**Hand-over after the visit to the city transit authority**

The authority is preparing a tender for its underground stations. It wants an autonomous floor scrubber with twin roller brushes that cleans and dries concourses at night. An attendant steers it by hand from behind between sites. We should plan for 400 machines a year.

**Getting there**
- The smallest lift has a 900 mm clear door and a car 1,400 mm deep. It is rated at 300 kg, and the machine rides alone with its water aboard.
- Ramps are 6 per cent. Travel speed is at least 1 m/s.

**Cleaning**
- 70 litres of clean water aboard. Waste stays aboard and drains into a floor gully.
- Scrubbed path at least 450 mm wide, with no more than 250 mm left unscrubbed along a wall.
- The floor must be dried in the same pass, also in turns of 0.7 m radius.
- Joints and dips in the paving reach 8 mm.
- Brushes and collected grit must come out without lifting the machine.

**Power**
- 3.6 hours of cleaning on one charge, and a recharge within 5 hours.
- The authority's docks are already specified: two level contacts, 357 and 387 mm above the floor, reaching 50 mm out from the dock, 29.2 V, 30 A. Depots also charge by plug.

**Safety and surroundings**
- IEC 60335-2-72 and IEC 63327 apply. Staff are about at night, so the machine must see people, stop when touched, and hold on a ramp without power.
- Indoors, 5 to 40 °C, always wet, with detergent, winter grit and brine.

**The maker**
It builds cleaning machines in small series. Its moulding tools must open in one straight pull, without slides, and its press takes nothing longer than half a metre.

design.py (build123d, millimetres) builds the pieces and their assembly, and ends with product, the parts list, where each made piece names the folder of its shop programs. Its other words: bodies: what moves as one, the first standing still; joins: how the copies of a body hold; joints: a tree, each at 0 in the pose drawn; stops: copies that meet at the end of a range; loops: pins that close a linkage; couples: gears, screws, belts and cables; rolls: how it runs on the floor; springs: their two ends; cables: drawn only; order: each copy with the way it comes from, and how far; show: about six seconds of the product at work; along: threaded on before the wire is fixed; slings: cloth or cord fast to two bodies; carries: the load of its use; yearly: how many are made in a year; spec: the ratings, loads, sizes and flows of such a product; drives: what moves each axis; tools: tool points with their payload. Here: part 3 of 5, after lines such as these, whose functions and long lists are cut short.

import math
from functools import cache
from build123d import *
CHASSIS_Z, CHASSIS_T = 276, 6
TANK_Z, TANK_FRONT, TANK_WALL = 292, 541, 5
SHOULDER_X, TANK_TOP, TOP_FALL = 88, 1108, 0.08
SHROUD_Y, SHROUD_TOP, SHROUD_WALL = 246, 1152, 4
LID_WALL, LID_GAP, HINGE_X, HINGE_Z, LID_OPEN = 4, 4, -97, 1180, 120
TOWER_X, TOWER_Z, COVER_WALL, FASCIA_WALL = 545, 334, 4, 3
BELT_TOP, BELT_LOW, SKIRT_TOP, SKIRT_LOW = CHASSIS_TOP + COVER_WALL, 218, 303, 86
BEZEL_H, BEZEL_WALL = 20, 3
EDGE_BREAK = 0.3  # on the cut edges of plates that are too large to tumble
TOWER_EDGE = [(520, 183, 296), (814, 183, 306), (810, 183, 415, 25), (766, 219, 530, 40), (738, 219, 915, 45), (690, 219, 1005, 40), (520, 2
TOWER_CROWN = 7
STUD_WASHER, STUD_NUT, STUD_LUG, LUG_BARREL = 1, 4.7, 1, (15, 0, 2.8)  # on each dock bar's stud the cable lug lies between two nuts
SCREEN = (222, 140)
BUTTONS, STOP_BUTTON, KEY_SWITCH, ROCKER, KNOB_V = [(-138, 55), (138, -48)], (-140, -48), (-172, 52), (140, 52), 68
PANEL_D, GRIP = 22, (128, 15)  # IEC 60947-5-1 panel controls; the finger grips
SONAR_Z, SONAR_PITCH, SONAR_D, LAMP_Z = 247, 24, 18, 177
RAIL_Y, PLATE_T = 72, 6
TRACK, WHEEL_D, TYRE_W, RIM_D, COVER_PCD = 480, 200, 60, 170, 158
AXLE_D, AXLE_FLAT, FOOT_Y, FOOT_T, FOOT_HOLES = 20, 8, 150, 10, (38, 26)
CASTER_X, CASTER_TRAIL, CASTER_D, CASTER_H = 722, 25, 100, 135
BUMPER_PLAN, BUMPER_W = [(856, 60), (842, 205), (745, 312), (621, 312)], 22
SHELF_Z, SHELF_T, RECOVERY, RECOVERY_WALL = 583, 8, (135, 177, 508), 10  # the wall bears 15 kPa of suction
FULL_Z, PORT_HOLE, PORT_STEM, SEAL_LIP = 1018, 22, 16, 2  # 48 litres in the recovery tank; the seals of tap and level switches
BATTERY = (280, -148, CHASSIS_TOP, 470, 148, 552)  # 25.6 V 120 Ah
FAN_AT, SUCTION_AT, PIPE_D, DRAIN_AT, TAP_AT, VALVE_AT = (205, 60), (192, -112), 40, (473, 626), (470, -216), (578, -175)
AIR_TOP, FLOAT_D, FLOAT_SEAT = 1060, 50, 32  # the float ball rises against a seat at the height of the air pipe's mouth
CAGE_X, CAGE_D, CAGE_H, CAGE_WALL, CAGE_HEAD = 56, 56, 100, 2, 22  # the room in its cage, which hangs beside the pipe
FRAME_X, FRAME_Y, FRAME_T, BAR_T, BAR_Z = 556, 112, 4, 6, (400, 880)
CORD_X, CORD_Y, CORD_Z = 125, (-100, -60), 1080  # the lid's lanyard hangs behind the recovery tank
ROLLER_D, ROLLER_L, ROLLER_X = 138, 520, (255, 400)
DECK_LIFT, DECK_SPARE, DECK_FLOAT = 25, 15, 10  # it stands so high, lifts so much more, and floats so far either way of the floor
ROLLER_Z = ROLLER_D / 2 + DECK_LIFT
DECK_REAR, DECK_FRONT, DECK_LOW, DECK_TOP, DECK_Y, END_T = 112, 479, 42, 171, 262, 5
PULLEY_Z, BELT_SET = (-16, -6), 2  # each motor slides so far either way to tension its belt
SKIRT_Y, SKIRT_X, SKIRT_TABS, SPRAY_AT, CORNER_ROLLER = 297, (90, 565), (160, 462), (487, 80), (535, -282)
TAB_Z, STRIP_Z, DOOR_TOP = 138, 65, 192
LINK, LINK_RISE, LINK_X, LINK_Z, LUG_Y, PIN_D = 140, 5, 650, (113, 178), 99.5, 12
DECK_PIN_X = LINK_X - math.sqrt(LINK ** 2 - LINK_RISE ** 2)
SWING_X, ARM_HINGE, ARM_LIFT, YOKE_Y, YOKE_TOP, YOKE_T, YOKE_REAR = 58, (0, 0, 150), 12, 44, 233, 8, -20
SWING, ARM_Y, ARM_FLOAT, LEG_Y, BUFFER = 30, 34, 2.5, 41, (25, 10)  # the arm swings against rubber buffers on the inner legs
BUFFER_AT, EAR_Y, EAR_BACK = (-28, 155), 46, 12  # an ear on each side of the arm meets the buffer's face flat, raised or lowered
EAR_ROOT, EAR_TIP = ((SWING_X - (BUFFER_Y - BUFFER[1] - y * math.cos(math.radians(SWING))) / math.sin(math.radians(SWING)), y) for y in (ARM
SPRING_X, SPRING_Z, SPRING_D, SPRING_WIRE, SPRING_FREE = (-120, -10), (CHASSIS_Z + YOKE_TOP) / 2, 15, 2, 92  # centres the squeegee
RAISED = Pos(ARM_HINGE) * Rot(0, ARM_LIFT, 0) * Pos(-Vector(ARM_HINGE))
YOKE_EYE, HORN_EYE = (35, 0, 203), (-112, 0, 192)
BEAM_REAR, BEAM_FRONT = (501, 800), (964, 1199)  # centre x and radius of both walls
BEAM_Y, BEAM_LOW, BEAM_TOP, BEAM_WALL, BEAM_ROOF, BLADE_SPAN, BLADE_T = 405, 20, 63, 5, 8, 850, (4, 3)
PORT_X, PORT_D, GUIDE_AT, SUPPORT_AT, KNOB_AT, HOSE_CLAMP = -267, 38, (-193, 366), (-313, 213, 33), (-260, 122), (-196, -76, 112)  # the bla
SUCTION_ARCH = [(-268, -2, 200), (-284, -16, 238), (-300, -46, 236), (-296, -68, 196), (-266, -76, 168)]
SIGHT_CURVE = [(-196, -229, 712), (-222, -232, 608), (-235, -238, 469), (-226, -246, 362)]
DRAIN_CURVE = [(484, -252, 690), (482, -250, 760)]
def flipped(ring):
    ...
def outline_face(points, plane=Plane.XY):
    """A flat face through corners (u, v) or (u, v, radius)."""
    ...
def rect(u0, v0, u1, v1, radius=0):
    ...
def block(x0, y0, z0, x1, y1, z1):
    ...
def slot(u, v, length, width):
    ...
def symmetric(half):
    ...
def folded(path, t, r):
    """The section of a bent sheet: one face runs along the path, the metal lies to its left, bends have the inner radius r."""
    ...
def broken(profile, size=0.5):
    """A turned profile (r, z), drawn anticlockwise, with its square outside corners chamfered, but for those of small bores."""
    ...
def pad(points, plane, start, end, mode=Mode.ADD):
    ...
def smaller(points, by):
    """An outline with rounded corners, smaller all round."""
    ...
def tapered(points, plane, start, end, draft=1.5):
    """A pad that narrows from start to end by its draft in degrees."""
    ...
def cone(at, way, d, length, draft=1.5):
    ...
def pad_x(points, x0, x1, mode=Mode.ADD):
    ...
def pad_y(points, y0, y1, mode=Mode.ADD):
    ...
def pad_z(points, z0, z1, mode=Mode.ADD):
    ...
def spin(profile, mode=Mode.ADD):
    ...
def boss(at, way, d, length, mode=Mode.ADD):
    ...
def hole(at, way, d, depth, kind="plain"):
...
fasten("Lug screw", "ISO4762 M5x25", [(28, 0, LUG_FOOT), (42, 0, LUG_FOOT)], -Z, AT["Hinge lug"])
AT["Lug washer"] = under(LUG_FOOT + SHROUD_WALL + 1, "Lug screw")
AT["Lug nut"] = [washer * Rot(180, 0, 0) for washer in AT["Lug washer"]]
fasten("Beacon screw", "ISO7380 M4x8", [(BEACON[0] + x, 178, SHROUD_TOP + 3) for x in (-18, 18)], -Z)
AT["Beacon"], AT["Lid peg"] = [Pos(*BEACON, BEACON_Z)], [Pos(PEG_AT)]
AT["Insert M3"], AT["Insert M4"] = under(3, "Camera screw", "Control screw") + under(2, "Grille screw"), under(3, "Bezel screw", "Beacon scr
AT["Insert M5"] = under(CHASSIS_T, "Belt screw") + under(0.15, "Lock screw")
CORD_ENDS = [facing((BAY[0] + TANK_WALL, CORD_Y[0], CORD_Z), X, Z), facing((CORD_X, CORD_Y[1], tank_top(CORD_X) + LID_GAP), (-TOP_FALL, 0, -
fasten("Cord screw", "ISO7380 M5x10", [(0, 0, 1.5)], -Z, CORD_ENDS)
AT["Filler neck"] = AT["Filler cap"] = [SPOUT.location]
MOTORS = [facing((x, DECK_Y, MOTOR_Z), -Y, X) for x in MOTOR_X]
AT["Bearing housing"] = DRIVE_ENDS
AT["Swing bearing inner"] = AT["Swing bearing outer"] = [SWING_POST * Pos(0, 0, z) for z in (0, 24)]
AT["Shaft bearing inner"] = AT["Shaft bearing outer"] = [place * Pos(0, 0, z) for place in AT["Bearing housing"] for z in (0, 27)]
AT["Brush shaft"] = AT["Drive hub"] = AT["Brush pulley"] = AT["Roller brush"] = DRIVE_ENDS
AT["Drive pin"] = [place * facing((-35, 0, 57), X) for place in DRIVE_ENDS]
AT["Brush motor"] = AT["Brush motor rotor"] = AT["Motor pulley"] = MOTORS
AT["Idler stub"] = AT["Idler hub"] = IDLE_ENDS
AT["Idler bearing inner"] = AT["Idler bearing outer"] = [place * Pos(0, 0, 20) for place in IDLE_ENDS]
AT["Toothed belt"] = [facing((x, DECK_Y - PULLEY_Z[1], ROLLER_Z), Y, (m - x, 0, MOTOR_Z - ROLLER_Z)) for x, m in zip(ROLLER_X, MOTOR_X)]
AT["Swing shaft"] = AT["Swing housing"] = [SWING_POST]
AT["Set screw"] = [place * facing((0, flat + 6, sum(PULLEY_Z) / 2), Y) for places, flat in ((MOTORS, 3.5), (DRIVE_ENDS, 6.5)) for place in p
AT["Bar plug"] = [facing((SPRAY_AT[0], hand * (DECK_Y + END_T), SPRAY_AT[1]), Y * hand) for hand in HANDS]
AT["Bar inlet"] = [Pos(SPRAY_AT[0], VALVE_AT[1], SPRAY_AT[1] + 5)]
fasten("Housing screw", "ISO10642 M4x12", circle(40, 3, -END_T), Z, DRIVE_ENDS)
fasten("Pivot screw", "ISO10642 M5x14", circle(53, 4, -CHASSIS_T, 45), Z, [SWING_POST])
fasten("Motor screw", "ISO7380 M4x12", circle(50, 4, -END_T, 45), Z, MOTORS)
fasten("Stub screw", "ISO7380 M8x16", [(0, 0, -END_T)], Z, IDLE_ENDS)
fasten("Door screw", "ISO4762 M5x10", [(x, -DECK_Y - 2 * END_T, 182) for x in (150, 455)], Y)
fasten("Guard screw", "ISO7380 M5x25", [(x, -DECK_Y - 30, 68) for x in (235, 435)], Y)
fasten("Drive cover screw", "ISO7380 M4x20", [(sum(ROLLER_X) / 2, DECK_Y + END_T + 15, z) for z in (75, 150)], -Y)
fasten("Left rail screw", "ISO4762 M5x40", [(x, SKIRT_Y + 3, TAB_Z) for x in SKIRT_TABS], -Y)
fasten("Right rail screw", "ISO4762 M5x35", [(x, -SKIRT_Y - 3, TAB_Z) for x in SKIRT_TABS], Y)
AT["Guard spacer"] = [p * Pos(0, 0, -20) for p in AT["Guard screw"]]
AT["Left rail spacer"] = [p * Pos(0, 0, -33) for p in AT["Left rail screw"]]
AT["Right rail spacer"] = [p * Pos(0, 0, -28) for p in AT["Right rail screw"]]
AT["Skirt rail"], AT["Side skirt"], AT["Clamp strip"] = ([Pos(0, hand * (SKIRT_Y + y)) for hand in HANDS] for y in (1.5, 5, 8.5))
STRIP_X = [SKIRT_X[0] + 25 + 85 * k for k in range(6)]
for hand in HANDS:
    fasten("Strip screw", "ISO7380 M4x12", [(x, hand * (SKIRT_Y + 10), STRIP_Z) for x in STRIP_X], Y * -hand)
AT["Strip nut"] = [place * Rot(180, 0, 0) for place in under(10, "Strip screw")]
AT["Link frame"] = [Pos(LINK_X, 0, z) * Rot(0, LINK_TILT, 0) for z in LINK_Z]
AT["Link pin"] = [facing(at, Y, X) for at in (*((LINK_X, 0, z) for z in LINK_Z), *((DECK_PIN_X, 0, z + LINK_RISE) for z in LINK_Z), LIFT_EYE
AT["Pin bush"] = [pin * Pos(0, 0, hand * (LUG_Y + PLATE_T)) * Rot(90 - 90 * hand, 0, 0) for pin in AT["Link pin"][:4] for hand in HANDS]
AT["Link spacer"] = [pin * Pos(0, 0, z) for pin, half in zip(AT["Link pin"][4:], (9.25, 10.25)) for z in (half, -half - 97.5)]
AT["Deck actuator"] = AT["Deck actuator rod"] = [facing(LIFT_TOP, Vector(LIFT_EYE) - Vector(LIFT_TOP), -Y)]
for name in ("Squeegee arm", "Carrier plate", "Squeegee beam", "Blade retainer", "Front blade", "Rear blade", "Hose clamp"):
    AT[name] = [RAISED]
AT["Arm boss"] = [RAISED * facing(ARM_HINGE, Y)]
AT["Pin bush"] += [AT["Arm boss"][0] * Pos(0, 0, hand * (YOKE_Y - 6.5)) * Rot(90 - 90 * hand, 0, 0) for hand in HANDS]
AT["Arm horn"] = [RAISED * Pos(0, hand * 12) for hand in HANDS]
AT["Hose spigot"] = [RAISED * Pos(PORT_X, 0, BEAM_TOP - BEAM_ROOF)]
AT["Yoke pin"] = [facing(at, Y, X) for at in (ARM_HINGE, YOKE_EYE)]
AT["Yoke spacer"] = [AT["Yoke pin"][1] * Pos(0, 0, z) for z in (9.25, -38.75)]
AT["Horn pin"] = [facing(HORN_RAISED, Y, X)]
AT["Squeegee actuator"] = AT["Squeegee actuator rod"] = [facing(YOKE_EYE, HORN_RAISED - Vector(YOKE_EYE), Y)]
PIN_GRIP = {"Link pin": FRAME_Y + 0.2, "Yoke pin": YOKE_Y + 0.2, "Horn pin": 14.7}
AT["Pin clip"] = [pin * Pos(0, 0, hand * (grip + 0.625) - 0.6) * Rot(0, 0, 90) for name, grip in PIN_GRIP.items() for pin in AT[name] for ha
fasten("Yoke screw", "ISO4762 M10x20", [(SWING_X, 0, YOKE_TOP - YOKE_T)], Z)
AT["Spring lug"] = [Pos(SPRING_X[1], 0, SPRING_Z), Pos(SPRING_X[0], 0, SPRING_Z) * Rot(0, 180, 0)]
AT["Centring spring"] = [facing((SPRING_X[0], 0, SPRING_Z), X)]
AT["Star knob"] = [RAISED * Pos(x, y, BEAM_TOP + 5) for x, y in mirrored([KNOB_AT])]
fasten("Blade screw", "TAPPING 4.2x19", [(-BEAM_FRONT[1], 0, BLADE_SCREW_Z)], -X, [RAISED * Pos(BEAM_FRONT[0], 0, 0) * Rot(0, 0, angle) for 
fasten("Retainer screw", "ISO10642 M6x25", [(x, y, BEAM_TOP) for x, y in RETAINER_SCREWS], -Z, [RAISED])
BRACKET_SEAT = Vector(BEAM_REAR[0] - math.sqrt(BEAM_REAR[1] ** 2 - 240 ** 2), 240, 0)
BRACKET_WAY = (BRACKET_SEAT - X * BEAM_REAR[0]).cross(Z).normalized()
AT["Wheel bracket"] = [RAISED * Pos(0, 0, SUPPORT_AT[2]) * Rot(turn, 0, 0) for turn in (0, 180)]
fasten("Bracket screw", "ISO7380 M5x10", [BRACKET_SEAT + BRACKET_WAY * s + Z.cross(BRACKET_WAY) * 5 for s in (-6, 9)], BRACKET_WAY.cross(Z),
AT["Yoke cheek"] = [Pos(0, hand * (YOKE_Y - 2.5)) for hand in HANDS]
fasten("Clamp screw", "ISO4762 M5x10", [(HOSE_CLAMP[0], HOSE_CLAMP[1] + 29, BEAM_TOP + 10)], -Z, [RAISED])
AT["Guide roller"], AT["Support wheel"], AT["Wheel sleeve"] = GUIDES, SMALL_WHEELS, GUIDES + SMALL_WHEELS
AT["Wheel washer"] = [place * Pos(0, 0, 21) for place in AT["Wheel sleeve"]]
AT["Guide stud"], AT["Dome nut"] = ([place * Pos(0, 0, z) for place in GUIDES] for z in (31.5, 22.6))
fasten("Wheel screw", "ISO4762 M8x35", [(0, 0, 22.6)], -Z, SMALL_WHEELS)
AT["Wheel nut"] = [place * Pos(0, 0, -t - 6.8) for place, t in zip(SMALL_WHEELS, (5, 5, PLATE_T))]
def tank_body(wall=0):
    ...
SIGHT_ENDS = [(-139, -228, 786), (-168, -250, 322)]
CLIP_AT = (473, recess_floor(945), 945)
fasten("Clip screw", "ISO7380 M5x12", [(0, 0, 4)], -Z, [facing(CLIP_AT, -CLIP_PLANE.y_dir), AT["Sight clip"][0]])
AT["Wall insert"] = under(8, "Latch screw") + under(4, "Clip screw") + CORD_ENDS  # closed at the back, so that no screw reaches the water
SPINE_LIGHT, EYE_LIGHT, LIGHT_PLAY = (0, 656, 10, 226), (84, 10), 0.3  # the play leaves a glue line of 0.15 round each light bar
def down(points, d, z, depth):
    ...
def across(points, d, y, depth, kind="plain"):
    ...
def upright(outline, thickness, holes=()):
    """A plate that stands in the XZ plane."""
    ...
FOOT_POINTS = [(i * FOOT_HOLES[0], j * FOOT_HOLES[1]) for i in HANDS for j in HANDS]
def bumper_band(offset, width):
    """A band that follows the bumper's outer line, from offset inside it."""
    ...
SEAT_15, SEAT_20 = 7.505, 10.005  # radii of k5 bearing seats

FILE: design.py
AXLE_PROFILE = broken([(4, -118), (SEAT_20, -118), (SEAT_20, -24), (15, -24), (15, 36), (SEAT_20, 36), (SEAT_20, 50), (4, 50)])  # for two 6004 bearings; the cable is potted in the bore
AXLE_HOLES, AXLE_FLAT_END, STATOR_FLAT = [hole((15, 0, -19), -X, 6, 13, "drill")], -44, (13.5, 36, -15)  # stator and brake are keyed by the second flat


def make_axle():
    with BuildPart() as axle:
        spin(AXLE_PROFILE)
        pad_z(rect(-12, AXLE_FLAT, 12, 12), -120, AXLE_FLAT_END, Mode.SUBTRACT)
        pad_z(rect(-12, STATOR_FLAT[0], 12, 16), STATOR_FLAT[2], STATOR_FLAT[1], Mode.SUBTRACT)
        drill(AXLE_HOLES)
    return axle.part


SEAL_SEAT = 2.1  # a chamfer that squeezes each cover's O-ring by a fifth
RIM_PROFILE = broken([(72 + SEAL_SEAT, -TYRE_W / 2), (RIM_D / 2, -TYRE_W / 2), (RIM_D / 2, TYRE_W / 2), (72 + SEAL_SEAT, TYRE_W / 2), (72, TYRE_W / 2 - SEAL_SEAT), (72, SEAL_SEAT - TYRE_W / 2)])
RIM_HOLES = [h for name in ("Inner cover screw", "Outer cover screw") for h in holes(name, 4, 6, 10, "tap", "Wheel rim", slice(8))]
INNER_COVER_PROFILE = broken([(16, -42), (30, -42), (30, -36), (86, -36), (86, -30), (71.95, -30), (71.95, -26), (28, -26), (28, -24), (20.99, -24), (20.99, -36), (16, -36)])
INNER_COVER_HOLES = holes("Inner cover screw", 4.5, 0, 6, "drill", "Wheel rim", slice(8))
OUTER_COVER_PROFILE = broken([(20.99, 26), (71.95, 26), (71.95, 30), (86, 30), (86, 36), (70, 36), (67, 43), (34, 43), (32, 60), (30, 62), (0, 62), (0, 58), (16, 58), (16, 48), (20.99, 48)])
OUTER_COVER_HOLES = holes("Outer cover screw", 4.5, 0, 6, "drill", "Wheel rim", slice(8))


def make_wheel_rim():
    return turned(RIM_PROFILE, RIM_HOLES, True)


def make_inner_wheel_cover():
    return turned(INNER_COVER_PROFILE, INNER_COVER_HOLES)


def make_outer_wheel_cover():
    return turned(OUTER_COVER_PROFILE, OUTER_COVER_HOLES)


# ---------------------------------------------------------------- brush deck
def deck_sheet():
    with BuildPart() as housing:
        pad_y(folded([(DECK_FRONT, 62), (DECK_FRONT, DECK_TOP), (DECK_REAR, DECK_TOP), (DECK_REAR, DECK_LOW), (168, DECK_LOW)], 3, 3), -DECK_Y, DECK_Y)
    return housing.part


def make_deck_housing():
    """Its two free ends, where a hand reaches for the rollers and the tray, have their edges broken."""
    with BuildPart() as housing:
        add(deck_sheet())
        ends = housing.faces().sort_by(SortBy.AREA)[:2]
        chamfer(ends.edges().filter_by(Axis.Y), EDGE_BREAK)
    return housing.part


DRIVE_PLATE_HOLES = [
    *across([(x, ROLLER_Z) for x in ROLLER_X], 27, DECK_Y, END_T), *across([SPRAY_AT], 10.4, DECK_Y, END_T),
    *holes("Housing screw", 4.5, 0, END_T, "sink"), *holes("Drive cover screw", 4, 15, END_T, "tap"), *holes("Left rail screw", 5, 33, END_T, "tap")]


def make_drive_plate():
    outline = [(106, 38, 4), (498, 38, 4), (498, 174, 10), (424, 174, 10), (402, 250, 28), (253, 250, 28), (231, 174, 10), (106, 174, 8)]
    with BuildPart() as end:
        pad_y(outline, DECK_Y, DECK_Y + END_T)
        for motor, belt in zip(MOTORS, map(Plane, AT["Toothed belt"])):
            for at, d in (((0, 0, 0), 30.4), *((at, 4.5) for at in circle(50, 4, 0, 45))):
                pad(slot(0, 0, d + 2 * BELT_SET, d), Plane((motor * Pos(at)).position, belt.x_dir, Y), 0, END_T, Mode.SUBTRACT)
        drill(DRIVE_PLATE_HOLES)
    return end.part


ARCH_PLATE_HOLES = [*across([SPRAY_AT], 10.4, -DECK_Y - END_T, END_T), *holes("Door screw", 5, END_T, END_T, "tap")]


def make_arch_plate():
    """The rollers and the tray come out through it."""
    outline = [(106, 38), (118, 38), (118, 166, 6), (471, 166, 6), (471, 38), (498, 38, 4), (498, DOOR_TOP + 4, 10), (106, DOOR_TOP + 4, 10)]
    return plate(outline, Plane.XZ, DECK_Y, DECK_Y + END_T, ARCH_PLATE_HOLES)


DOOR_HOLES = [*holes("Door screw", 5.5, 0, END_T), *holes("Stub screw", 8.5, 0, END_T), *holes("Guard screw", 5, 20, END_T, "tap"), *holes("Right rail screw", 5, 28, END_T, "tap")]


def make_idler_door():
    return plate(rect(108, 48, DECK_FRONT, DOOR_TOP, 8), Plane.XZ, DECK_Y + END_T, DECK_Y + 2 * END_T, DOOR_HOLES)


def make_door_guard():
    with BuildPart() as guard:
        pad_x(folded([(-DECK_Y - 13, 188), (-DECK_Y - 30, 160), (-DECK_Y - 30, 55)], 2, 2), 215, 450)
        drill(holes("Guard screw", 5.5, 0, 2))
    return guard.part


DRIVE_COVER, DRIVE_COVER_Y, DRIVE_COVER_H = [(211, 48, 30), (444, 48, 30), (444, 112, 40), (392, 238, 14), (263, 238, 14), (211, 112, 40)], DECK_Y + END_T, 15
DRIVE_COVER_WALL = 2


def make_drive_cover():
    with BuildPart() as cover:
        add(tapered(DRIVE_COVER, Plane.XZ, -DRIVE_COVER_Y, -DRIVE_COVER_Y - DRIVE_COVER_H))
        fillet(cover.faces().sort_by(Axis.Y)[-1].edges(), 1.5 * DRIVE_COVER_WALL)
        floor = DRIVE_COVER_Y + DRIVE_COVER_H - DRIVE_COVER_WALL
        add(tapered(smaller(DRIVE_COVER, DRIVE_COVER_WALL), Plane.XZ, -DRIVE_COVER_Y, -floor), mode=Mode.SUBTRACT)
        add([cone(screw.position, -Y, 9, DRIVE_COVER_H, 1) for screw in AT["Drive cover screw"]])
        fillet(edges_at(cover, Axis.Y, floor), DRIVE_COVER_WALL / 2)
        drill(holes("Drive cover screw", 4.5, 0, DRIVE_COVER_H))
    return cover.part


def make_debris_tray():
    """Holds 2 litres."""
    floor = DECK_LOW + 3
    with BuildPart() as tray:
        pad_y(folded([(120, 122), (120, floor), (182, floor), (182, 112)], 1.5, 1.5), -250, 250)
        pad_x(folded([(-254, 112), (-254, floor), (254, floor), (254, 112)], 1.5, 1.5), 123.5, 178.5)
    return tray.part


SPRAY_HOLES = [*(hole((SPRAY_AT[0], y, SPRAY_AT[1] - 5), Z, 2, 3, "drill") for y in range(-225, 226, 50)), hole(AT["Bar inlet"][0].position, -Z, 6, 4, "drill")]


def make_spray_bar():
    with BuildPart() as bar:
        for d, mode in ((10, Mode.ADD), (8, Mode.SUBTRACT)):
            boss((SPRAY_AT[0], -DECK_Y - END_T, SPRAY_AT[1]), Y, d, 2 * (DECK_Y + END_T), mode)
        drill(SPRAY_HOLES)
    return bar.part


HOUSING_PROFILE = broken([(15.99, 0), (24, 0), (24, 40), (13.5, 40), (13.5, 36), (15.99, 36)])  # bore for two 6002 bearings
HOUSING_HOLES = [hole(at, Z, 4, 10, "tap") for at in circle(40, 3, 0)]
BRUSH_SHAFT_PROFILE = broken([(0, PULLEY_Z[0]), (SEAT_15, PULLEY_Z[0]), (SEAT_15, 9), (9.5, 9), (9.5, 27), (SEAT_15, 27), (SEAT_15, 72), (0, 72)])
PIN_HOLE, SHAFT_FLAT = [hole((-30, 0, 57), X, 6, 60, "ream")], (6.5, PULLEY_Z[1])
DRIVE_HUB_PROFILE = broken([(7.53, 42), (30, 42), (30, 68), (27, 72), (7.53, 72)])
STUB_PROFILE, STUB_HOLES = broken([(0, 0), (10, 0), (10, 20), (SEAT_15, 20), (SEAT_15, 31), (0, 31)]), [hole((0, 0, 0), Z, 8, 14, "tap")]  # seat for a 6202 bearing
IDLER_HUB_PROFILE = broken([(17.49, 3), (36, 3), (36, 7), (30.1, 7), (30.1, 38), (27, 42), (15, 42), (15, 31), (17.49, 31)])  # slips into the roller's core


def make_bearing_housing():
    return turned(HOUSING_PROFILE, HOUSING_HOLES, True)


def make_brush_shaft():
    with BuildPart() as shaft:
        spin(BRUSH_SHAFT_PROFILE)
        pad_z(rect(-9, SHAFT_FLAT[0], 9, 9), -18, SHAFT_FLAT[1], Mode.SUBTRACT)
        drill(PIN_HOLE)
    return shaft.part


def make_drive_hub():
    return turned(DRIVE_HUB_PROFILE, PIN_HOLE)


def make_idler_stub():
    return turned(STUB_PROFILE, STUB_HOLES, True)


def make_idler_hub():
    return turned(IDLER_HUB_PROFILE)


def strip_holes(d, t, kind="plain"):
    return across([(x, STRIP_Z) for x in STRIP_X], d, -t / 2, t, kind)


SKIRT_RAIL_HOLES = [*strip_holes(5.4, 3, "drill"), *across([(x, TAB_Z) for x in SKIRT_TABS], 5.5, -1.5, 3)]


def make_skirt_rail():
    tabs = [p for x in SKIRT_TABS[::-1] for p in ((x + 24, 88, 5), (x + 13, TAB_Z + 13, 10), (x - 13, TAB_Z + 13, 10), (x - 24, 88, 5))]
    return upright([(SKIRT_X[0], 48, 3), (SKIRT_X[1], 48, 3), (SKIRT_X[1], 88, 3), *tabs, (SKIRT_X[0], 88, 3)], 3, SKIRT_RAIL_HOLES)


def make_side_skirt():
    return upright(rect(SKIRT_X[0], DECK_LIFT, SKIRT_X[1], 80), 4, strip_holes(4.5, 4))


def make_clamp_strip():
    return upright(rect(SKIRT_X[0], 52, SKIRT_X[1], 78, 3), 3, strip_holes(4.5, 3))


LUG_HOLES = across([(DECK_PIN_X, z + LINK_RISE) for z in LINK_Z], 14, -PLATE_T / 2, PLATE_T, "ream")


def make_deck_lug():
    return upright([(DECK_FRONT, 100), (526, 100, 14), (526, 199, 14), (475, 199, 20), (410, DECK_TOP + 7, 3), (410, DECK_TOP), (DECK_FRONT - 3, DECK_TOP), (DECK_FRONT, DECK_TOP - 3)], PLATE_T, LUG_HOLES)


ROLLER_LUG_HOLES = [hole((*CORNER_ROLLER, 102), -Z, 8, PLATE_T, "tap")]


def make_roller_lug():
    return plate([(DECK_FRONT, -DECK_Y), (DECK_FRONT, -232), (549, -268, 12), (549, -295, 12), (518, -295, 12), (498.5, -275), (498.5, -DECK_Y)], Plane.XY, 96, 102, ROLLER_LUG_HOLES)


LINK_HOLES = [h for y in (-FRAME_Y, FRAME_Y - 5) for h in across([(0, 0), (-LINK / 2, 0), (-LINK, 0)], PIN_D, y, 5, "ream")]


def make_link_frame():
    with BuildPart() as link:
        pad_x(folded([(-FRAME_Y, 0), (-FRAME_Y, -27), (FRAME_Y, -27), (FRAME_Y, 0)], 5, 5), -100, -40)
        for y in (-FRAME_Y, FRAME_Y - 5):
            pad_y(slot(-LINK / 2, 0, LINK + 28, 28), y, y + 5)
        drill(LINK_HOLES)
    return link.part


def pin_profile(name):
    """A pin of bright h9 bar, with a groove at each end for a DIN 6799 clip of size 10."""
    grip, r = PIN_GRIP[name], PIN_D / 2
    end = [(r, grip), (5, grip), (5, grip + 1.25), (r, grip + 1.25), (r, grip + 3.5), (r - 0.5, grip + 4), (0, grip + 4)]
    return [(u, -v) for u, v in end[::-1]] + end


def make_pin(name):
    return turned(pin_profile(name))


# ---------------------------------------------------------------- squeegee
SWING_HOUSING_PROFILE = broken([(20.99, 0), (32, 0), (32, 40), (17.5, 40), (17.5, 36), (20.99, 36)])  # bore for two 6004 bearings
SWING_HOUSING_HOLES = [hole(at, Z, 5, 11, "tap") for at in circle(53, 4, 0, 45)]
SWING_SHAFT_PROFILE = broken([(0, 0), (SEAT_20, 0), (SEAT_20, 12), (12.5, 12), (12.5, 24), (SEAT_20, 24), (SEAT_20, CHASSIS_Z - YOKE_TOP), (0, CHASSIS_Z - YOKE_TOP)])
SWING_SHAFT_HOLES = [hole((0, 0, CHASSIS_Z - YOKE_TOP), -Z, 10, 16, "tap")]


def make_swing_housing():
    return turned(SWING_HOUSING_PROFILE, SWING_HOUSING_HOLES, True)


def make_spring_lug():
    return upright([(0, YOKE_TOP - SPRING_Z), (32, YOKE_TOP - SPRING_Z), (15, 8, 6), (0, 8, 6)], 5, across([(8, 0)], 6, -2.5, 5))


def make_centring_spring():
    """Hooked into both lugs; it pulls with 35 N, and 60 N at either buffer."""
    return ring(SPRING_D, SPRING_D - 2 * SPRING_WIRE, 0, SPRING_X[1] - SPRING_X[0])


def make_swing_shaft():
    return turned(SWING_SHAFT_PROFILE, SWING_SHAFT_HOLES, True)


CHEEK_HOLES = across([ARM_HINGE[::2], YOKE_EYE[::2]], PIN_D, -2.5, 5, "ream")


def make_yoke_plate():
    return plate(rect(YOKE_REAR, 5 - YOKE_Y, 85, YOKE_Y - 5), Plane.XY, YOKE_TOP - YOKE_T, YOKE_TOP, holes("Yoke screw", 10.5, 0, YOKE_T))


def make_yoke_cheek():
    return upright([(YOKE_REAR, YOKE_TOP), (YOKE_REAR, 132, 16), (16, 132, 16), (85, 205, 10), (85, YOKE_TOP)], 5, CHEEK_HOLES)


ARM_TOP = ARM_HINGE[2] + PLATE_T / 2


def make_squeegee_arm():
    with BuildPart() as arm:
        pad_y(folded([(-12, ARM_TOP), (-134, ARM_TOP), (-134, BEAM_TOP + 11), (-205, BEAM_TOP + 11)], PLATE_T, PLATE_T), -ARM_Y, ARM_Y)
        pad_z(symmetric([EAR_ROOT, (*EAR_TIP, 4), (EAR_TIP[0] + EAR_BACK, ARM_Y)]), ARM_TOP - PLATE_T, ARM_TOP)
    return arm.part


HORN_HOLES = across([HORN_EYE[::2]], PIN_D, -2.5, 5, "ream")

def make_arm_horn():
    return upright([(-122, ARM_TOP), (-72, ARM_TOP), (-103, 205, 11), (-126, 205, 11)], 5, HORN_HOLES)


CARRIER_HOLES = [*down(mirrored([KNOB_AT]), 9, BEAM_TOP + 5, 5), *holes("Clamp screw", 5, 5, 5, "tap", "Carrier plate")]


def make_carrier_plate():
    half = [(-160, 45, 15), (-182, 100, 30), (-236, 146, 14), (-282, 146, 10), (-292, 27, 6), (PORT_X + 27, 27, 26)]
    return plate(symmetric(half), Plane.XY, BEAM_TOP, BEAM_TOP + 5, CARRIER_HOLES)


def beam_plan(inside, y, z):
    """The crescent between the beam's two walls, drawn in from each by so much."""
    arcs = []
    for (x, radius), by in zip((BEAM_REAR, BEAM_FRONT), (-inside[0], inside[1])):
        end = x - math.sqrt((radius + by) ** 2 - y ** 2)
        arcs.append(Edge.make_three_point_arc((end, -y, z), (x - radius - by, 0, z), (end, y, z)))
    return Face(Wire([*arcs, *(Edge.make_line(arcs[0] @ k, arcs[1] @ k) for k in (0, 1))]))


BEAM_HOLES = [
    *holes("Blade screw", 4.5, -0.1, BEAM_WALL + 0.3, of="Squeegee beam"), *holes("Retainer screw", 6.6, 0, BEAM_ROOF, "sink", "Squeegee beam"), hole((PORT_X, 0, BEAM_TOP), -Z, 36, 50, "drill"), *(hole((x, y, BEAM_TOP), -Z, 8, BEAM_ROOF, "tap") for x, y in mirrored([KNOB_AT, GUIDE_AT])),
    *holes("Bracket screw", 5, 5, BEAM_WALL + 0.3, "tap", "Squeegee beam")]


def make_squeegee_beam():
    with BuildPart() as beam:
        extrude(beam_plan((0, 0), BEAM_Y, BEAM_LOW), BEAM_TOP - BEAM_LOW, dir=Z)
        extrude(beam_plan((BEAM_WALL, BEAM_WALL), BEAM_Y + 5, 0), BEAM_TOP - BEAM_ROOF, dir=Z, mode=Mode.SUBTRACT)
        drill(BEAM_HOLES)
    return beam.part


WHEEL_BRACKET_HOLES = [*across([(SUPPORT_AT[0], 0)], 8, SUPPORT_AT[1], 5, "tap")]


def make_wheel_bracket():
    """Its slots set how far the blades bend."""
    x, y, _ = SUPPORT_AT
    corner, end = BRACKET_SEAT - BRACKET_WAY * ((BRACKET_SEAT.Y - y) / BRACKET_WAY.Y), BRACKET_SEAT + BRACKET_WAY * 18
    with BuildPart() as bracket:
        pad_z(folded([(x - 12, y), (corner.X, y), (end.X, end.Y)], 5, 5), -11, 11)
        pad_y([(x - 12, -11, 10), (0, -11), (0, 11), (x - 12, 11, 10)], 0, 300, Mode.INTERSECT)
        for at, way, d, depth, _ in holes("Bracket screw", 5.5, 0, 5, of="Wheel bracket", pick=slice(2)):
            pad(slot(0, 0, d + 4, d), Plane(at, Z, way), 0, depth, Mode.SUBTRACT)
        drill(WHEEL_BRACKET_HOLES)
    return bracket.part


RETAINER_T, BLADE_TOP = 20, BEAM_TOP - BEAM_ROOF
RETAINER_HOLES = [*holes("Blade screw", 3.3, BEAM_WALL + 2, 15, "pilot", "Squeegee beam"), *holes("Retainer screw", 6, BEAM_ROOF, RETAINER_T, "tap", "Squeegee beam"), *down([(PORT_X, 0)], 32, BLADE_TOP, RETAINER_T), *(hole((x, y, BLADE_TOP), -Z, 10, RETAINER_T, "drill") for x, y in mirrored([KNOB_AT]))]


def make_blade_retainer():
    """Wedges both blades against the beam's walls."""
    with BuildPart() as retainer:
        extrude(beam_plan([BEAM_WALL + t - 0.6 for t in BLADE_T], 350, BLADE_TOP), RETAINER_T, dir=-Z)
        drill(RETAINER_HOLES)
    return retainer.part


BLADES = [(BEAM_REAR[0], BEAM_REAR[1] - BEAM_WALL - BLADE_T[0], BLADE_T[0]), (BEAM_FRONT[0], BEAM_FRONT[1] + BEAM_WALL, BLADE_T[1])]  # centre, inner radius, thickness
NOTCH, NOTCH_COUNT, LIP = (8, 12), 10, 8  # the lips, drawn unbent, reach so far below the floor


def blade_angle(k):
    return 2 * math.degrees(math.asin((BLADE_SPAN / 2 - 4 * k) / BLADES[k][1]))


def make_blade(k):
    (x, radius, t), angle = BLADES[k], blade_angle(k)
    at = lambda share: Pos(x, 0, 0) * Rot(0, 0, 180 + angle * (share - 0.5))
    with BuildPart() as blade:
        revolve(at(0) * outline_face(rect(radius, -LIP, radius + t, BLADE_TOP), Plane.XZ), Axis((x, 0, 0), Z), angle)
        if k:
            add([at((n + 0.5) / NOTCH_COUNT) * block(radius - 1, -NOTCH[0] / 2, -LIP, radius + t + 1, NOTCH[0] / 2, NOTCH[1]) for n in range(NOTCH_COUNT)], mode=Mode.SUBTRACT)
            drill(holes("Blade screw", 4.5, BEAM_WALL - 1, t + 2, of="Front blade"))
    return blade.part


SPIGOT_PROFILE = broken([(16, 0), (17.95, 0), (17.95, BEAM_ROOF), (PORT_D / 2, BEAM_ROOF), (PORT_D / 2, 50), (16, 50)], 0.4)
SLEEVE_PROFILE = broken(rect(4.25, 0, 6, 21), 0.3)
GUIDE_PROFILE = [(6.1, 0.5), (45, 0.5), (47.5, 3), (47.5, 26), (45, 28.5), (33, 28.5), (31, 20.5), (6.1, 20.5)]
SUPPORT_PROFILE = [(6.1, 0.5), (27, 0.5), (30, 3.5), (30, 17.5), (27, 20.5), (6.1, 20.5)]


def make_hose_spigot():
    return turned(SPIGOT_PROFILE)


def make_wheel_sleeve():
    return turned(SLEEVE_PROFILE)


def make_guide_roller():
    return turned(GUIDE_PROFILE)


def make_support_wheel():
    return turned(SUPPORT_PROFILE)


HOSE_CLAMP_HOLES = holes("Clamp screw", 5.5, 0, 5, "drill", "Carrier plate")


def make_hose_clamp():
    x, y, z = HOSE_CLAMP
    with BuildPart() as clamp:
        pad_x([(y - 10, BEAM_TOP + 5), (y + 36, BEAM_TOP + 5), (y + 36, BEAM_TOP + 10), (y + 10, BEAM_TOP + 10, 3), (y + 10, z - 20), (y - 10, z - 20)], x - 7.5, x + 7.5)
        boss((x - 7.5, y, z), X, 49, 15)
        drill([hole((x - 7.5, y, z), X, 41, 15), *HOSE_CLAMP_HOLES])
    return clamp.part

# ---------------------------------------------------------------- standard parts
HEADS = {"ISO4762": {3: (5.5, 3), 4: (7, 4), 5: (8.5, 5), 6: (10, 6), 8: (13, 8), 10: (16, 10)}, "ISO7380": {3: (5.7, 1.65), 4: (7.6, 2.2), 5: (9.5, 2.75), 6: (10.5, 3.3), 8: (14, 4.4)}, "TAPPING": {4.2: (8, 3.5)}}


def hexagon(across_flats):
    return [p[:2] for p in circle(across_flats / math.cos(math.pi / 6), 6, 0)]


@cache
def make_screw(standard):
    kind, size, _ = standard.split()
    d, length = map(float, size.lstrip("M").split("x"))
    head, high = HEADS[kind][d] if kind in HEADS else (2.24 * d, 0)
    tip = [(0, -length), (0.1 * d, -length), (d / 2, 0.8 * d - length)] if kind == "TAPPING" else [(0, -length), (0.4 * d, -length), (d / 2, 0.1 * d - length)]
    shape = {"ISO10642": [(d / 2, -0.62 * d), (head / 2, 0)], "ISO4762": [(d / 2, 0), (head / 2, 0), (head / 2, 0.9 * high), (0.45 * head, high)], "TAPPING": [(d / 2, 0), (head / 2, 0), (head / 2, 0.58 * high), (0.33 * head, high)]}
    with BuildPart() as screw:
        spin(tip + shape.get(kind, [(d / 2, 0), (head / 2, 0), (head / 2, 0.2 * high), (0.42 * head, 0.55 * high), (0.24 * head, high)]) + [(0, high)])
        pad_z(hexagon((0.75 if kind == "ISO4762" else 0.55) * d), high - 0.4 * d, high, Mode.SUBTRACT)
    return screw.part


def make_bearing_ring(bore, outside, width, outer):
    split_d = bore + 0.32 * (outside - bore)
    return ring(outside, split_d + 0.2, 0, width) if outer else ring(split_d, bore, 0, width)


def make_dowel(d, length):
    return turned([(0, 0), (0.4 * d, 0), (d / 2, d / 10), (d / 2, length - d / 10), (0.4 * d, length), (0, length)])


def make_pin_clip():
    with BuildPart() as clip:
        spin(rect(5, 0, 10, 1.2))
        pad_z(rect(0, -4.3, 11, 4.3), 0, 1.2, Mode.SUBTRACT)
    return clip.part


def make_lug_nut():
    with BuildPart() as nut:
        pad_z(hexagon(8), 0, 4.7)
        spin([(0, 4.7), (3.75, 4.7), (3.2, 6.2), (0, 6.2)])
        boss((0, 0, 0), Z, 5, 6.2, Mode.SUBTRACT)
    return nut.part


def make_wheel_nut():
    return plate(hexagon(13), Plane.XY, 0, 6.8, down([(0, 0)], 8, 6.8, 6.8))


def make_clinch_nut(d, shank, body, high):
    return turned([(d / 2, -0.9), (shank / 2, -0.9), (shank / 2, 0), (body / 2, 0), (body / 2, high), (d / 2, high)])


def make_set_screw():
    with BuildPart() as screw:
        spin([(0, -6), (1.55, -6), (2, -5.5), (2, 0), (0, 0)])
        pad_z(hexagon(2), -2.3, 0, Mode.SUBTRACT)
    return screw.part


def make_dock_screw():
    with BuildPart() as screw:
        spin([(0, -25), (2, -25), (2.5, -24.5), (2.5, 0), (0, 0)])
        pad_z(hexagon(2.5), -3, 0, Mode.SUBTRACT)
    return screw.part


def make_dock_nut():
    return plate(hexagon(8), Plane.XY, 0, STUD_NUT, down([(0, 0)], 5, STUD_NUT, STUD_NUT))


def make_dock_lug():
    with BuildPart() as lug:
        spin(rect(2.65, 0, 5, STUD_LUG))
        pad_z(rect(3.5, -2.5, 10, 2.5), 0, STUD_LUG)
        boss(LUG_BARREL, -X, 6, 6)
    return lug.part


def make_o_ring(bore, cord):
    return Solid.make_torus((bore + cord) / 2, cord / 2)


def make_dome_nut():
    with BuildPart() as nut:
        pad_z(hexagon(13), 0, 6.5)
        spin([(0, 6.5), (6.2, 6.5), (6.2, 16, 6), (0, 16)])
        boss((0, 0, 0), Z, 8, 9.6, Mode.SUBTRACT)
    return nut.part


# ---------------------------------------------------------------- bought units
def push_in(at, d, wall, depth):
    """A plug for a round hole in a wall, with sprung barbs that catch behind it."""
    r, catch = d / 2 - 0.05, -wall - 0.2
    barb = [(r, catch), (r + 0.45, catch), (r + 0.45, catch - 0.4), (r - 0.3, catch - 2.6), (r - 0.8, catch - 2.6)]
    add(turned([(0, 1), (r, 1), *barb, (r - 0.8, 0), (r - 2, 0), (r - 2, -depth), (0, -depth)]).moved(Pos(at)))


def make_grommet(hole_d):
    r = hole_d / 2
    return turned([(r - 2, -6), (r + 0.4, -6), (r + 0.4, 0), (r + 3, 0), (r + 3, 1.5), (r - 2, 1.5)])


def make_port_seal():
    """Its wall is squeezed by a fifth between the tank and the stem."""
    bore, seat = PORT_STEM / 2 - 0.3, PORT_HOLE / 2 + 0.45
    return turned([(bore, -8), (seat, -8), (seat, 0), (14, 0), (14, SEAL_LIP), (bore, SEAL_LIP)])


def barbed_stem(way):
    """From the lip of a port seal to the barb behind it."""
    r, through = PORT_STEM / 2, 8 + SEAL_LIP
    return [(u, way * v) for u, v in ((r, 0), (r, through), (r + 0.6, through), (r - 1, through + 3))]


def make_level_sensor():
    return turned([(0, 3), (12, 3), (12, 0), *barbed_stem(-1), (0, -21)])


def make_wall_insert():
    return turned([(0, -14), (6, -14), (6, 0), (2.5, 0), (2.5, -11), (0, -11)])


def make_swing_buffer():
    return turned([(0, -12), (3, -12), (3, 0), (BUFFER[0] / 2, 0), (BUFFER[0] / 2, BUFFER[1]), (0, BUFFER[1])])


def make_lid_peg():
    with BuildPart() as peg:
        spin([(0, 0), (6, 0), (5, 10, 3), (0, 10)])
        push_in((0, 0), 8, LID_WALL, 8)
    return peg.part


def cord_length():
    """From the liner over the shroud's edge to the open lid."""
    opened = (Pos(HINGE_X, 0, HINGE_Z) * Rot(0, -LID_OPEN, 0) * Pos(-HINGE_X, 0, -HINGE_Z) * CORD_ENDS[1]).position
    edge = Vector(SHOULDER_X - 10, CORD_Y[0], SHROUD_TOP)
    return round((edge - CORD_ENDS[0].position).length + (opened - edge).length)


def make_lid_cord():
    """Holds the open lid 22 degrees past its balance; drawn as it hangs when the lid is shut."""
    (y0, y1), top = (CORD_Y[0], CORD_Y[1] - 9), CORD_ENDS[1].position.Z - 1
    bend = (y1 - y0) / 2
    low = (CORD_Z + top + math.pi * bend + 9 - cord_length()) / 2
    with BuildPart() as cord:
        for end in map(Plane, CORD_ENDS):
            pad(slot(-3, 0, 18, 12), end, 0, 1.5)
            boss(end.origin, end.z_dir, 5.3, 1.5, Mode.SUBTRACT)
        add(block(CORD_ENDS[0].position.X + 1, y0 - 2, CORD_Z - 11, CORD_X + 2, y0 + 2, CORD_Z - 7))
        for y, z in ((y0, CORD_Z - 9), (y1, top)):
            boss((CORD_X, y, low), Z, 3, z - low)
        revolve(Face(Wire.make_circle(1.5, Plane((CORD_X, y0, low)))), Axis((CORD_X, y0 + bend, low), X), 180)
    return cord.part


def keyed_bore(d, flat, z0, z1):
    """A bore with a flat."""
    add(Solid.make_cylinder(d / 2, z1 - z0, Plane.XY.offset(z0)) & block(-d, -d, z0, d, flat, z1), mode=Mode.SUBTRACT)


def make_tyre():
    bore = RIM_D / 2 - 2  # stretched onto the rim
    return turned([(bore, -TYRE_W / 2), (WHEEL_D / 2, -TYRE_W / 2, 7), (WHEEL_D / 2, TYRE_W / 2, 7), (bore, TYRE_W / 2)])


def make_wheel_stator():
    with BuildPart() as stator:
        spin([(0, -15), (22, -15), (22, -4), (42, -4), (42, -15), (66.5, -15), (66.5, 15), (42, 15), (42, 4), (22, 4), (22, 15), (0, 15)])
        keyed_bore(29.96, STATOR_FLAT[0], -15, 15)
        add([Rot(0, 0, 20 * k) * block(52, -1.5, -15, 67, 1.5, 15) for k in range(18)], mode=Mode.SUBTRACT)
    return stator.part


def make_brake_magnet():
    with BuildPart() as magnet:
        spin(rect(0, 15, 62.5, 23.7))
        keyed_bore(30.04, STATOR_FLAT[0] + 0.02, 15, 23.7)
    return magnet.part


def make_caster_plate():
    with BuildPart() as top:
        pad_z(rect(-52, -40, 52, 40, 8), -4, 0)
        spin(rect(0, -14, 35, -4))
        drill([hole((0, 0, -14), Z, 14.1, 10), *down(FOOT_POINTS, 9, 0, 4)])
    return top.part


def make_caster_fork():
    axle = CASTER_D / 2 - CASTER_H
    with BuildPart() as fork:
        spin([(0, -24), (32, -24), (32, -14.05), (7, -14.05), (7, -4.1), (0, -4.1)])
        pad_y([(28, -24), (-30, -24), (-CASTER_TRAIL - 18, axle - 16, 14), (-CASTER_TRAIL + 14, axle - 16, 14)], -7, 7)
        drill(across([(-CASTER_TRAIL, axle)], 12.1, -7, 14))
    return fork.part


def make_caster_wheel():
    half = [(6, 7.2), (16, 7.2), (20, 9), (CASTER_D / 2, 9, 8), (CASTER_D / 2, 35, 8), (36, 35), (33, 31), (0, 31)]
    return turned(flipped(half)[::-1] + half)


def make_battery():
    x0, y0, z0, x1, y1, z1 = BATTERY
    with BuildPart() as battery:
        pad_y([(x0, z0), (x1, z0), (x1, z1 - 3, 3), (x0, z1 - 3, 3)], y0, y1)
        for a, b in ((y0, -20.1), (20.1, y1)):
            pad_z(rect(x0 + 4, a, x1 - 4, b, 3), z1 - 3, z1)
        for y in (-45, 45):
            boss((x1, y, 340), X, 18, 16)
    return battery.part


def make_fan():
    with BuildPart() as fan:
        spin([(20, 0), (20, -14), (65, -14), (65, -42), (5.1, -42), (5.1, -120), (0, -120), (0, -130), (46, -130, 6), (46, -46), (72, -46, 3), (72, 0, 3)][::-1])
        drill([*(hole(at, -Z, 4, 10) for at in circle(110, 3, 0)), *(hole(at, (*at[:2], 0), 10, 14) for z in (-21, -35) for at in circle(120, 16, z, z))])
    return fan.part


def make_fan_impeller():
    with BuildPart() as impeller:
        spin([(0, -119.9), (5, -119.9), (5, -39), (62, -39), (62, -37), (12, -37), (0, -24)])
        add([Rot(0, 0, 40 * k) * block(16, 11, -37, 60, 12.5, -18) for k in range(9)])
    return impeller.part


def make_float_valve():
    """The air passes in through the cage, up through the seat, across the head and down through the cuff."""
    outside = CAGE_D + 2 * CAGE_WALL
    with BuildPart() as cage:
        spin(rect(19.5, -20, 24, 0))
        pad_z(slot(CAGE_X / 2, 0, CAGE_X + outside, outside), 0, CAGE_HEAD)
        pad_z(slot(CAGE_X / 2, 0, CAGE_X + CAGE_D, CAGE_D), CAGE_WALL, CAGE_HEAD - CAGE_WALL, Mode.SUBTRACT)
        boss(X * CAGE_X, -Z, outside, CAGE_H + CAGE_WALL)
        drill([hole(X * CAGE_X, -Z, CAGE_D, CAGE_H), hole(X * CAGE_X, Z, FLOAT_SEAT, CAGE_WALL), hole((0, 0, 0), Z, 36, CAGE_WALL)])
        drill([hole(X * CAGE_X + at, (*at[:2], 0), 9, 2 * CAGE_WALL) for z in range(-10, -CAGE_H, -14) for at in circle(CAGE_D - CAGE_WALL, 12, z, 15)])
    return cage.part


def make_float_ball():
    with BuildPart() as ball:
        Sphere(FLOAT_D / 2)
    return ball.part


def make_suction_elbow():
    with BuildPart() as elbow:
        spin([(18, -24), (24, -24), (24, 0), (20.05, 0), (20.05, -20), (18, -20)])
        revolve(Face(Wire.make_circle(24, Plane.XY.offset(-24)), [Wire.make_circle(18, Plane.XY.offset(-24))]), Axis((-26, 0, -24), Y), 90)
        for d, mode in ((38, Mode.ADD), (33, Mode.SUBTRACT)):
            boss((-26, 0, -50), -X, d, 30, mode)
    return elbow.part


def make_tap():
    with BuildPart() as tap:
        lip = TANK_Z - CHASSIS_Z - SEAL_LIP
        spin([(3.5, -40), (5, -40), (5, -26), (12, -26, 3), (12, lip), *((r, lip + z) for r, z in barbed_stem(1)), (3.5, lip + 13)])
        pad_y(slot(0, -13, 8, 22), -17, -10)
    return tap.part


def make_filter_valve():
    with BuildPart() as valve:
        pad_z(rect(-34, -16, 34, 16, 5), -32, 0)
        boss((-14, 0, -32), -Z, 32, 34)
        pad_z(rect(6, -14, 32, 14, 3), -60, -32)
        boss((-48, 0, -22), X, 10, 96)
        drill([hole((-48, 0, -22), X, 7, 96), *down([(-25, 0), (25, 0)], 5, 0, 11)])
    return valve.part


def make_tank_insert():
    return turned([(4, -10), (18, -10), (18, 0), (11, 0), (11, 14), (0, 14), (0, 8), (4, 8)])


def make_suction_hose():
    cuff, clamp = RAISED * Pos(PORT_X, 0, BEAM_TOP + 6), RAISED * Pos(HOSE_CLAMP)
    up, ahead = Plane(RAISED).z_dir, Plane(RAISED).x_dir
    with BuildPart() as part:
        hose([cuff.position + up * 48, *SUCTION_ARCH, clamp.position - ahead * 22], [up, ahead], 40, 32, 2.5)
        for at, way, d, bore, length in ((cuff.position, up, 50, PORT_D - 2, 38), (cuff.position + up * 38, up, 46, 33, 12), (clamp.position - ahead * 24, ahead, 41, 33, 44)):
            boss(at, way, d, length)
            boss(at, way, bore, length, Mode.SUBTRACT)
    return part.part


def make_drain_hose():
    x, z = DRAIN_AT
    y, top = CLIP_AT[1] - 31, 1036
    with BuildPart() as part:
        hose([(x, y - 6, z + 14), *DRAIN_CURVE, (x, y, 835)], [Z, Z], 36, 29, 2)
        add(turned([(15, 832), (20, 832), (23, 846), (23, 872), (19.5, 876), (19.5, 972), (24, 972), (24, top - 12), (26, top - 12), (26, top, 2), (0, top), (0, top - 4), (15, top - 4)]).moved(Pos(x, y, 0)))
        boss((x, y - 6, z - 19), Z, 40, 36)
        boss((x, RECOVERY_WALL - RECOVERY[1], z), -Y, 31.2, RECOVERY_WALL - RECOVERY[1] - y + 6)
        add(cone((x, RECOVERY_WALL - RECOVERY[1], z), Y, 32.6, 4, 25))
        drill([hole((x, y - 6, z - 13), Z, 28, 31), hole((x, y - 6, z), Y, 24, 90)])
    return part.part


def make_sight_tube():
    ends = [Vector(at) - X * 18 for at in SIGHT_ENDS]
    with BuildPart() as tube:
        hose([ends[0], *SIGHT_CURVE, ends[1]], [-X, X], 23, 17, 0.8, 11)
        for at in ends:
            add(turned([(8, -1), (10.4, -1), (10.4, 31), (11, 31), (9.5, 35), (8, 35)]).moved(facing(at, X)))
    return tube.part


def make_sight_clip():
    with BuildPart() as clip:
        pad_y([(-16, 0), (16, 0), (14, 26), (11, 26), (12, 4), (-12, 4), (-11, 26), (-14, 26)], -9, 9)
        boss((0, 0, 0), Z, 5.5, 4, Mode.SUBTRACT)
    return clip.part


def make_side_latch():
    with BuildPart() as latch:
        pad_y(rect(432, 296, 456, 346, 2), -279, -260)
        add(tank_body().moved(Pos(0, -0.1, 0)), mode=Mode.SUBTRACT)
        pad_x([(-279, 298), (-285, 300), (-283, 329), (-279, 331)], 436, 452)
        drill([*holes("Latch screw", 5.5, 0, 8), *holes("Latch screw", 12.6, 8, 12)])
    return latch.part


def make_safety_edge():
    with BuildPart() as edge:
        pad_z(bumper_band(0, BUMPER_W), 58, SKIRT_LOW - 1)
        fillet([e for e in edge.edges().filter_by(Axis.Z, reverse=True) if e.length > BUMPER_W + 1 or e.geom_type == GeomType.CIRCLE], 7)
    return edge.part


def make_unit(name):
    """An electronic unit in its finned case, with two ears and a row of sockets."""
    _, _, width, height, depth = UNITS[name]
    with BuildPart() as unit:
        pad_z(rect(-width / 2 - 11, -9, width / 2 + 11, 9, 3), 0, 2)
        pad_z(rect(-width / 2, -height / 2, width / 2, height / 2, 3), 0, depth)
        if width > 100:
            add([block(u - 3, -height / 2, depth - 6, u + 3, height / 2, depth) for u in range(12 - width // 2, width // 2 - 8, 12)], mode=Mode.SUBTRACT)
        pad_z(rect(4 - width / 2, 4 - height / 2, width / 2 - 4, 20 - height / 2, 2), depth - 6, depth + 5)
        drill(down([(hand * (width / 2 + 6), 0) for hand in HANDS], 4.5, 2, 2))
    return unit.part


def make_control_board():
    return plate(rect(-BOARD[0] / 2, -BOARD[1] / 2, BOARD[0] / 2, BOARD[1] / 2), Plane.XY, 0, 1.6, down(BOARD_HOLES, 3.2, 1.6, 1.6))


def make_corner_lidar():
    return turned([(0, 0), (30, 0), (30, 22), (27, 24), (27, 48, 4), (0, 48)], [hole((x, 0, 0), Z, 4, 8) for x in (-22, 22)])


def make_top_lidar():
    return turned([(0, -6), (20, -6), (20, 0), (32.5, 0), (32.5, 16), (30, 18), (30, 42, 8), (0, 42)])


def make_sonar():
    with BuildPart() as sonar:
        pad_z(slot(0, 0, 52, 28), 0.4, 2)
        for u in (-SONAR_PITCH / 2, SONAR_PITCH / 2):
            push_in((u, 0), SONAR_D, COVER_WALL, 7)
            boss((u, 0, 1), Z, SONAR_D, 2.5)
            boss((u, 0, 1.5), Z, 13, 2, Mode.SUBTRACT)
    return sonar.part


def make_corner_lamp():
    with BuildPart() as lamp:
        pad_z(slot(0, 0, 50, 28), 0.4, 3)
        chamfer(lamp.faces().sort_by(Axis.Z)[-1].edges(), 1.5)
        push_in((0, 0), 20, COVER_WALL, 14)
    return lamp.part


def make_spine_light():
    face = Plane(Pos(TOWER_CROWN - COVER_WALL, 0, 0) * on_slope(TOWER_EDGE[4], TOWER_EDGE[3], 0.5))
    with BuildPart() as light:
        pad_x(slot(*SPINE_LIGHT), 720, 790)
        pad(rect(-300, -300, 300, 300), face, -7, 1, Mode.INTERSECT)
    return light.part


def make_eye_light():
    return plate(slot(0, 0, *EYE_LIGHT), Plane.YZ, -5, 7)


def lenses(points, face):
    drill([hole((u, 0, face), -Z, 9, 1) for u in points])


def make_depth_camera():
    with BuildPart() as camera:
        pad_z(rect(-64, -22, 64, 22, 12), 0, 3)
        pad_z(rect(-46, -13, 46, 13, 5), -24, 0)
        pad_z(slot(0, 0, 88, 24), 1, 3, Mode.SUBTRACT)
        lenses((-28, 0, 28), 1)
        drill(down([(-56, 0), (56, 0)], 3.2, 3, 3))
    return camera.part


def make_hood_camera():
    with BuildPart() as camera:
        pad_z(rect(-42, -10, 42, 10, 5), -11, 0.05)
        pad_z(rect(-46, -15, 46, 15, 6), 0.05, 1.2)
        lenses((-28, 0, 28), 1.2)
    return camera.part


def make_beacon():
    with BuildPart() as beacon:
        spin([(0, 0), (38, 0), (38, 10), (36, 12), (35, 46, 6), (0, 46)])
        push_in((0, 0), 20, 3, 8)
    return beacon.part


def make_charge_socket():
    with BuildPart() as socket:
        push_in((0, 0), 50, COVER_WALL, 30)
        spin(rect(0, 0.3, 30, 3))
        drill([hole((0, 0, 3), -Z, 41, 13), *down([(-8, 0), (8, 0)], 7, -10, 14)])
    return socket.part


def make_touch_screen():
    u, v = SCREEN[0] / 2, SCREEN[1] / 2
    with BuildPart() as screen:
        pad_z(rect(0.3 - u, 0.3 - v, u - 0.3, v - 0.3, 3), -BEZEL_WALL, -0.5)
        pad_z(rect(-u - 6, -v - 4, u + 6, v + 4, 3), -32, -BEZEL_WALL - 0.1)
        pad_z(rect(0.3 - u, 0.3 - v, u - 0.3, v - 0.3, 3), -32, -BEZEL_WALL)
    return screen.part


def panel_part(at, head):
    """A control for a round panel hole: its body behind, its head (r, z) in front."""
    with BuildPart() as part:
        add(turned([(0, -38), (PANEL_D / 2 - 1, -38), (PANEL_D / 2 - 1, -14), (PANEL_D / 2, -14), (PANEL_D / 2, 0), *head]).moved(Pos(at)))
    return part.part


def make_push_button():
    return panel_part((0, 0), [(14, 0), (13, 3), (10, 3), (10, 2), (0, 3)])


def make_stop_button():
    return panel_part(STOP_BUTTON, [(15, 0), (15, 7), (9, 7), (9, 14), (16, 14), (16, 25, 7), (0, 26)])


def make_key_switch():
    with BuildPart() as key:
        add(panel_part(KEY_SWITCH, [(13.5, 0), (12, 6), (0, 6)]))
        pad_y([(KEY_SWITCH[0] + u, *rest) for u, *rest in ((-4, 6), (4, 6), (4, 13), (11, 17, 4), (11, 35, 8), (-11, 35, 8), (-11, 17, 4), (-4, 13))], KEY_SWITCH[1] - 2, KEY_SWITCH[1] + 2)
    return key.part


def make_rocker_switch():
    u, v = ROCKER
    with BuildPart() as rocker:
        pad_z(rect(u - 9.9, v - 17, u + 9.9, v + 17, 1), -30, 0)
        for hand in HANDS:
            pad_x([(v + hand * y, z) for y, z in ((18.1, 0), (18.9, 0), (18.9, -3.1), (19.45, -3.1), (19.45, -3.6), (18.7, -7), (18.1, -7))], u - 6, u + 6)
        pad_x([(v - 24, 0), (v + 24, 0), (v + 22, 14, 3), (v, 9), (v - 22, 8, 3)], u - 13, u + 13)
    return rocker.part


def make_speed_control():
    with BuildPart() as control:
        pad_z(rect(175, KNOB_V - 32, 198, KNOB_V + 32, 4), -BEZEL_H, 3 - BEZEL_H)
        pad_x([(KNOB_V - 21, 3 - BEZEL_H), (KNOB_V + 21, 3 - BEZEL_H), (KNOB_V + 23, 26, 20), (KNOB_V - 23, 26, 20)], 175, 200)
        drill([hole((200, KNOB_V, 3), -X, 6, 15), *down([(186, KNOB_V + v) for v in (-27, 27)], 3.2, 3 - BEZEL_H, 3)])
    return control.part


def make_speed_knob():
    with BuildPart() as knob:
        add(turned([(0, -15), (3, -15), (3, 0.3), (21, 0.3), (20, 32, 3), (0, 32)]).moved(facing((200, KNOB_V, 3), X)))
    return knob.part


def make_star_knob():
    with BuildPart() as knob:
        spin([(0, -14), (4, -14), (4, 0), (11, 0), (10, 22), (25, 26), (25, 40, 5), (0, 42)])
        drill([hole(at, Z, 18, 22) for at in circle(58, 6, 21)])
    return knob.part
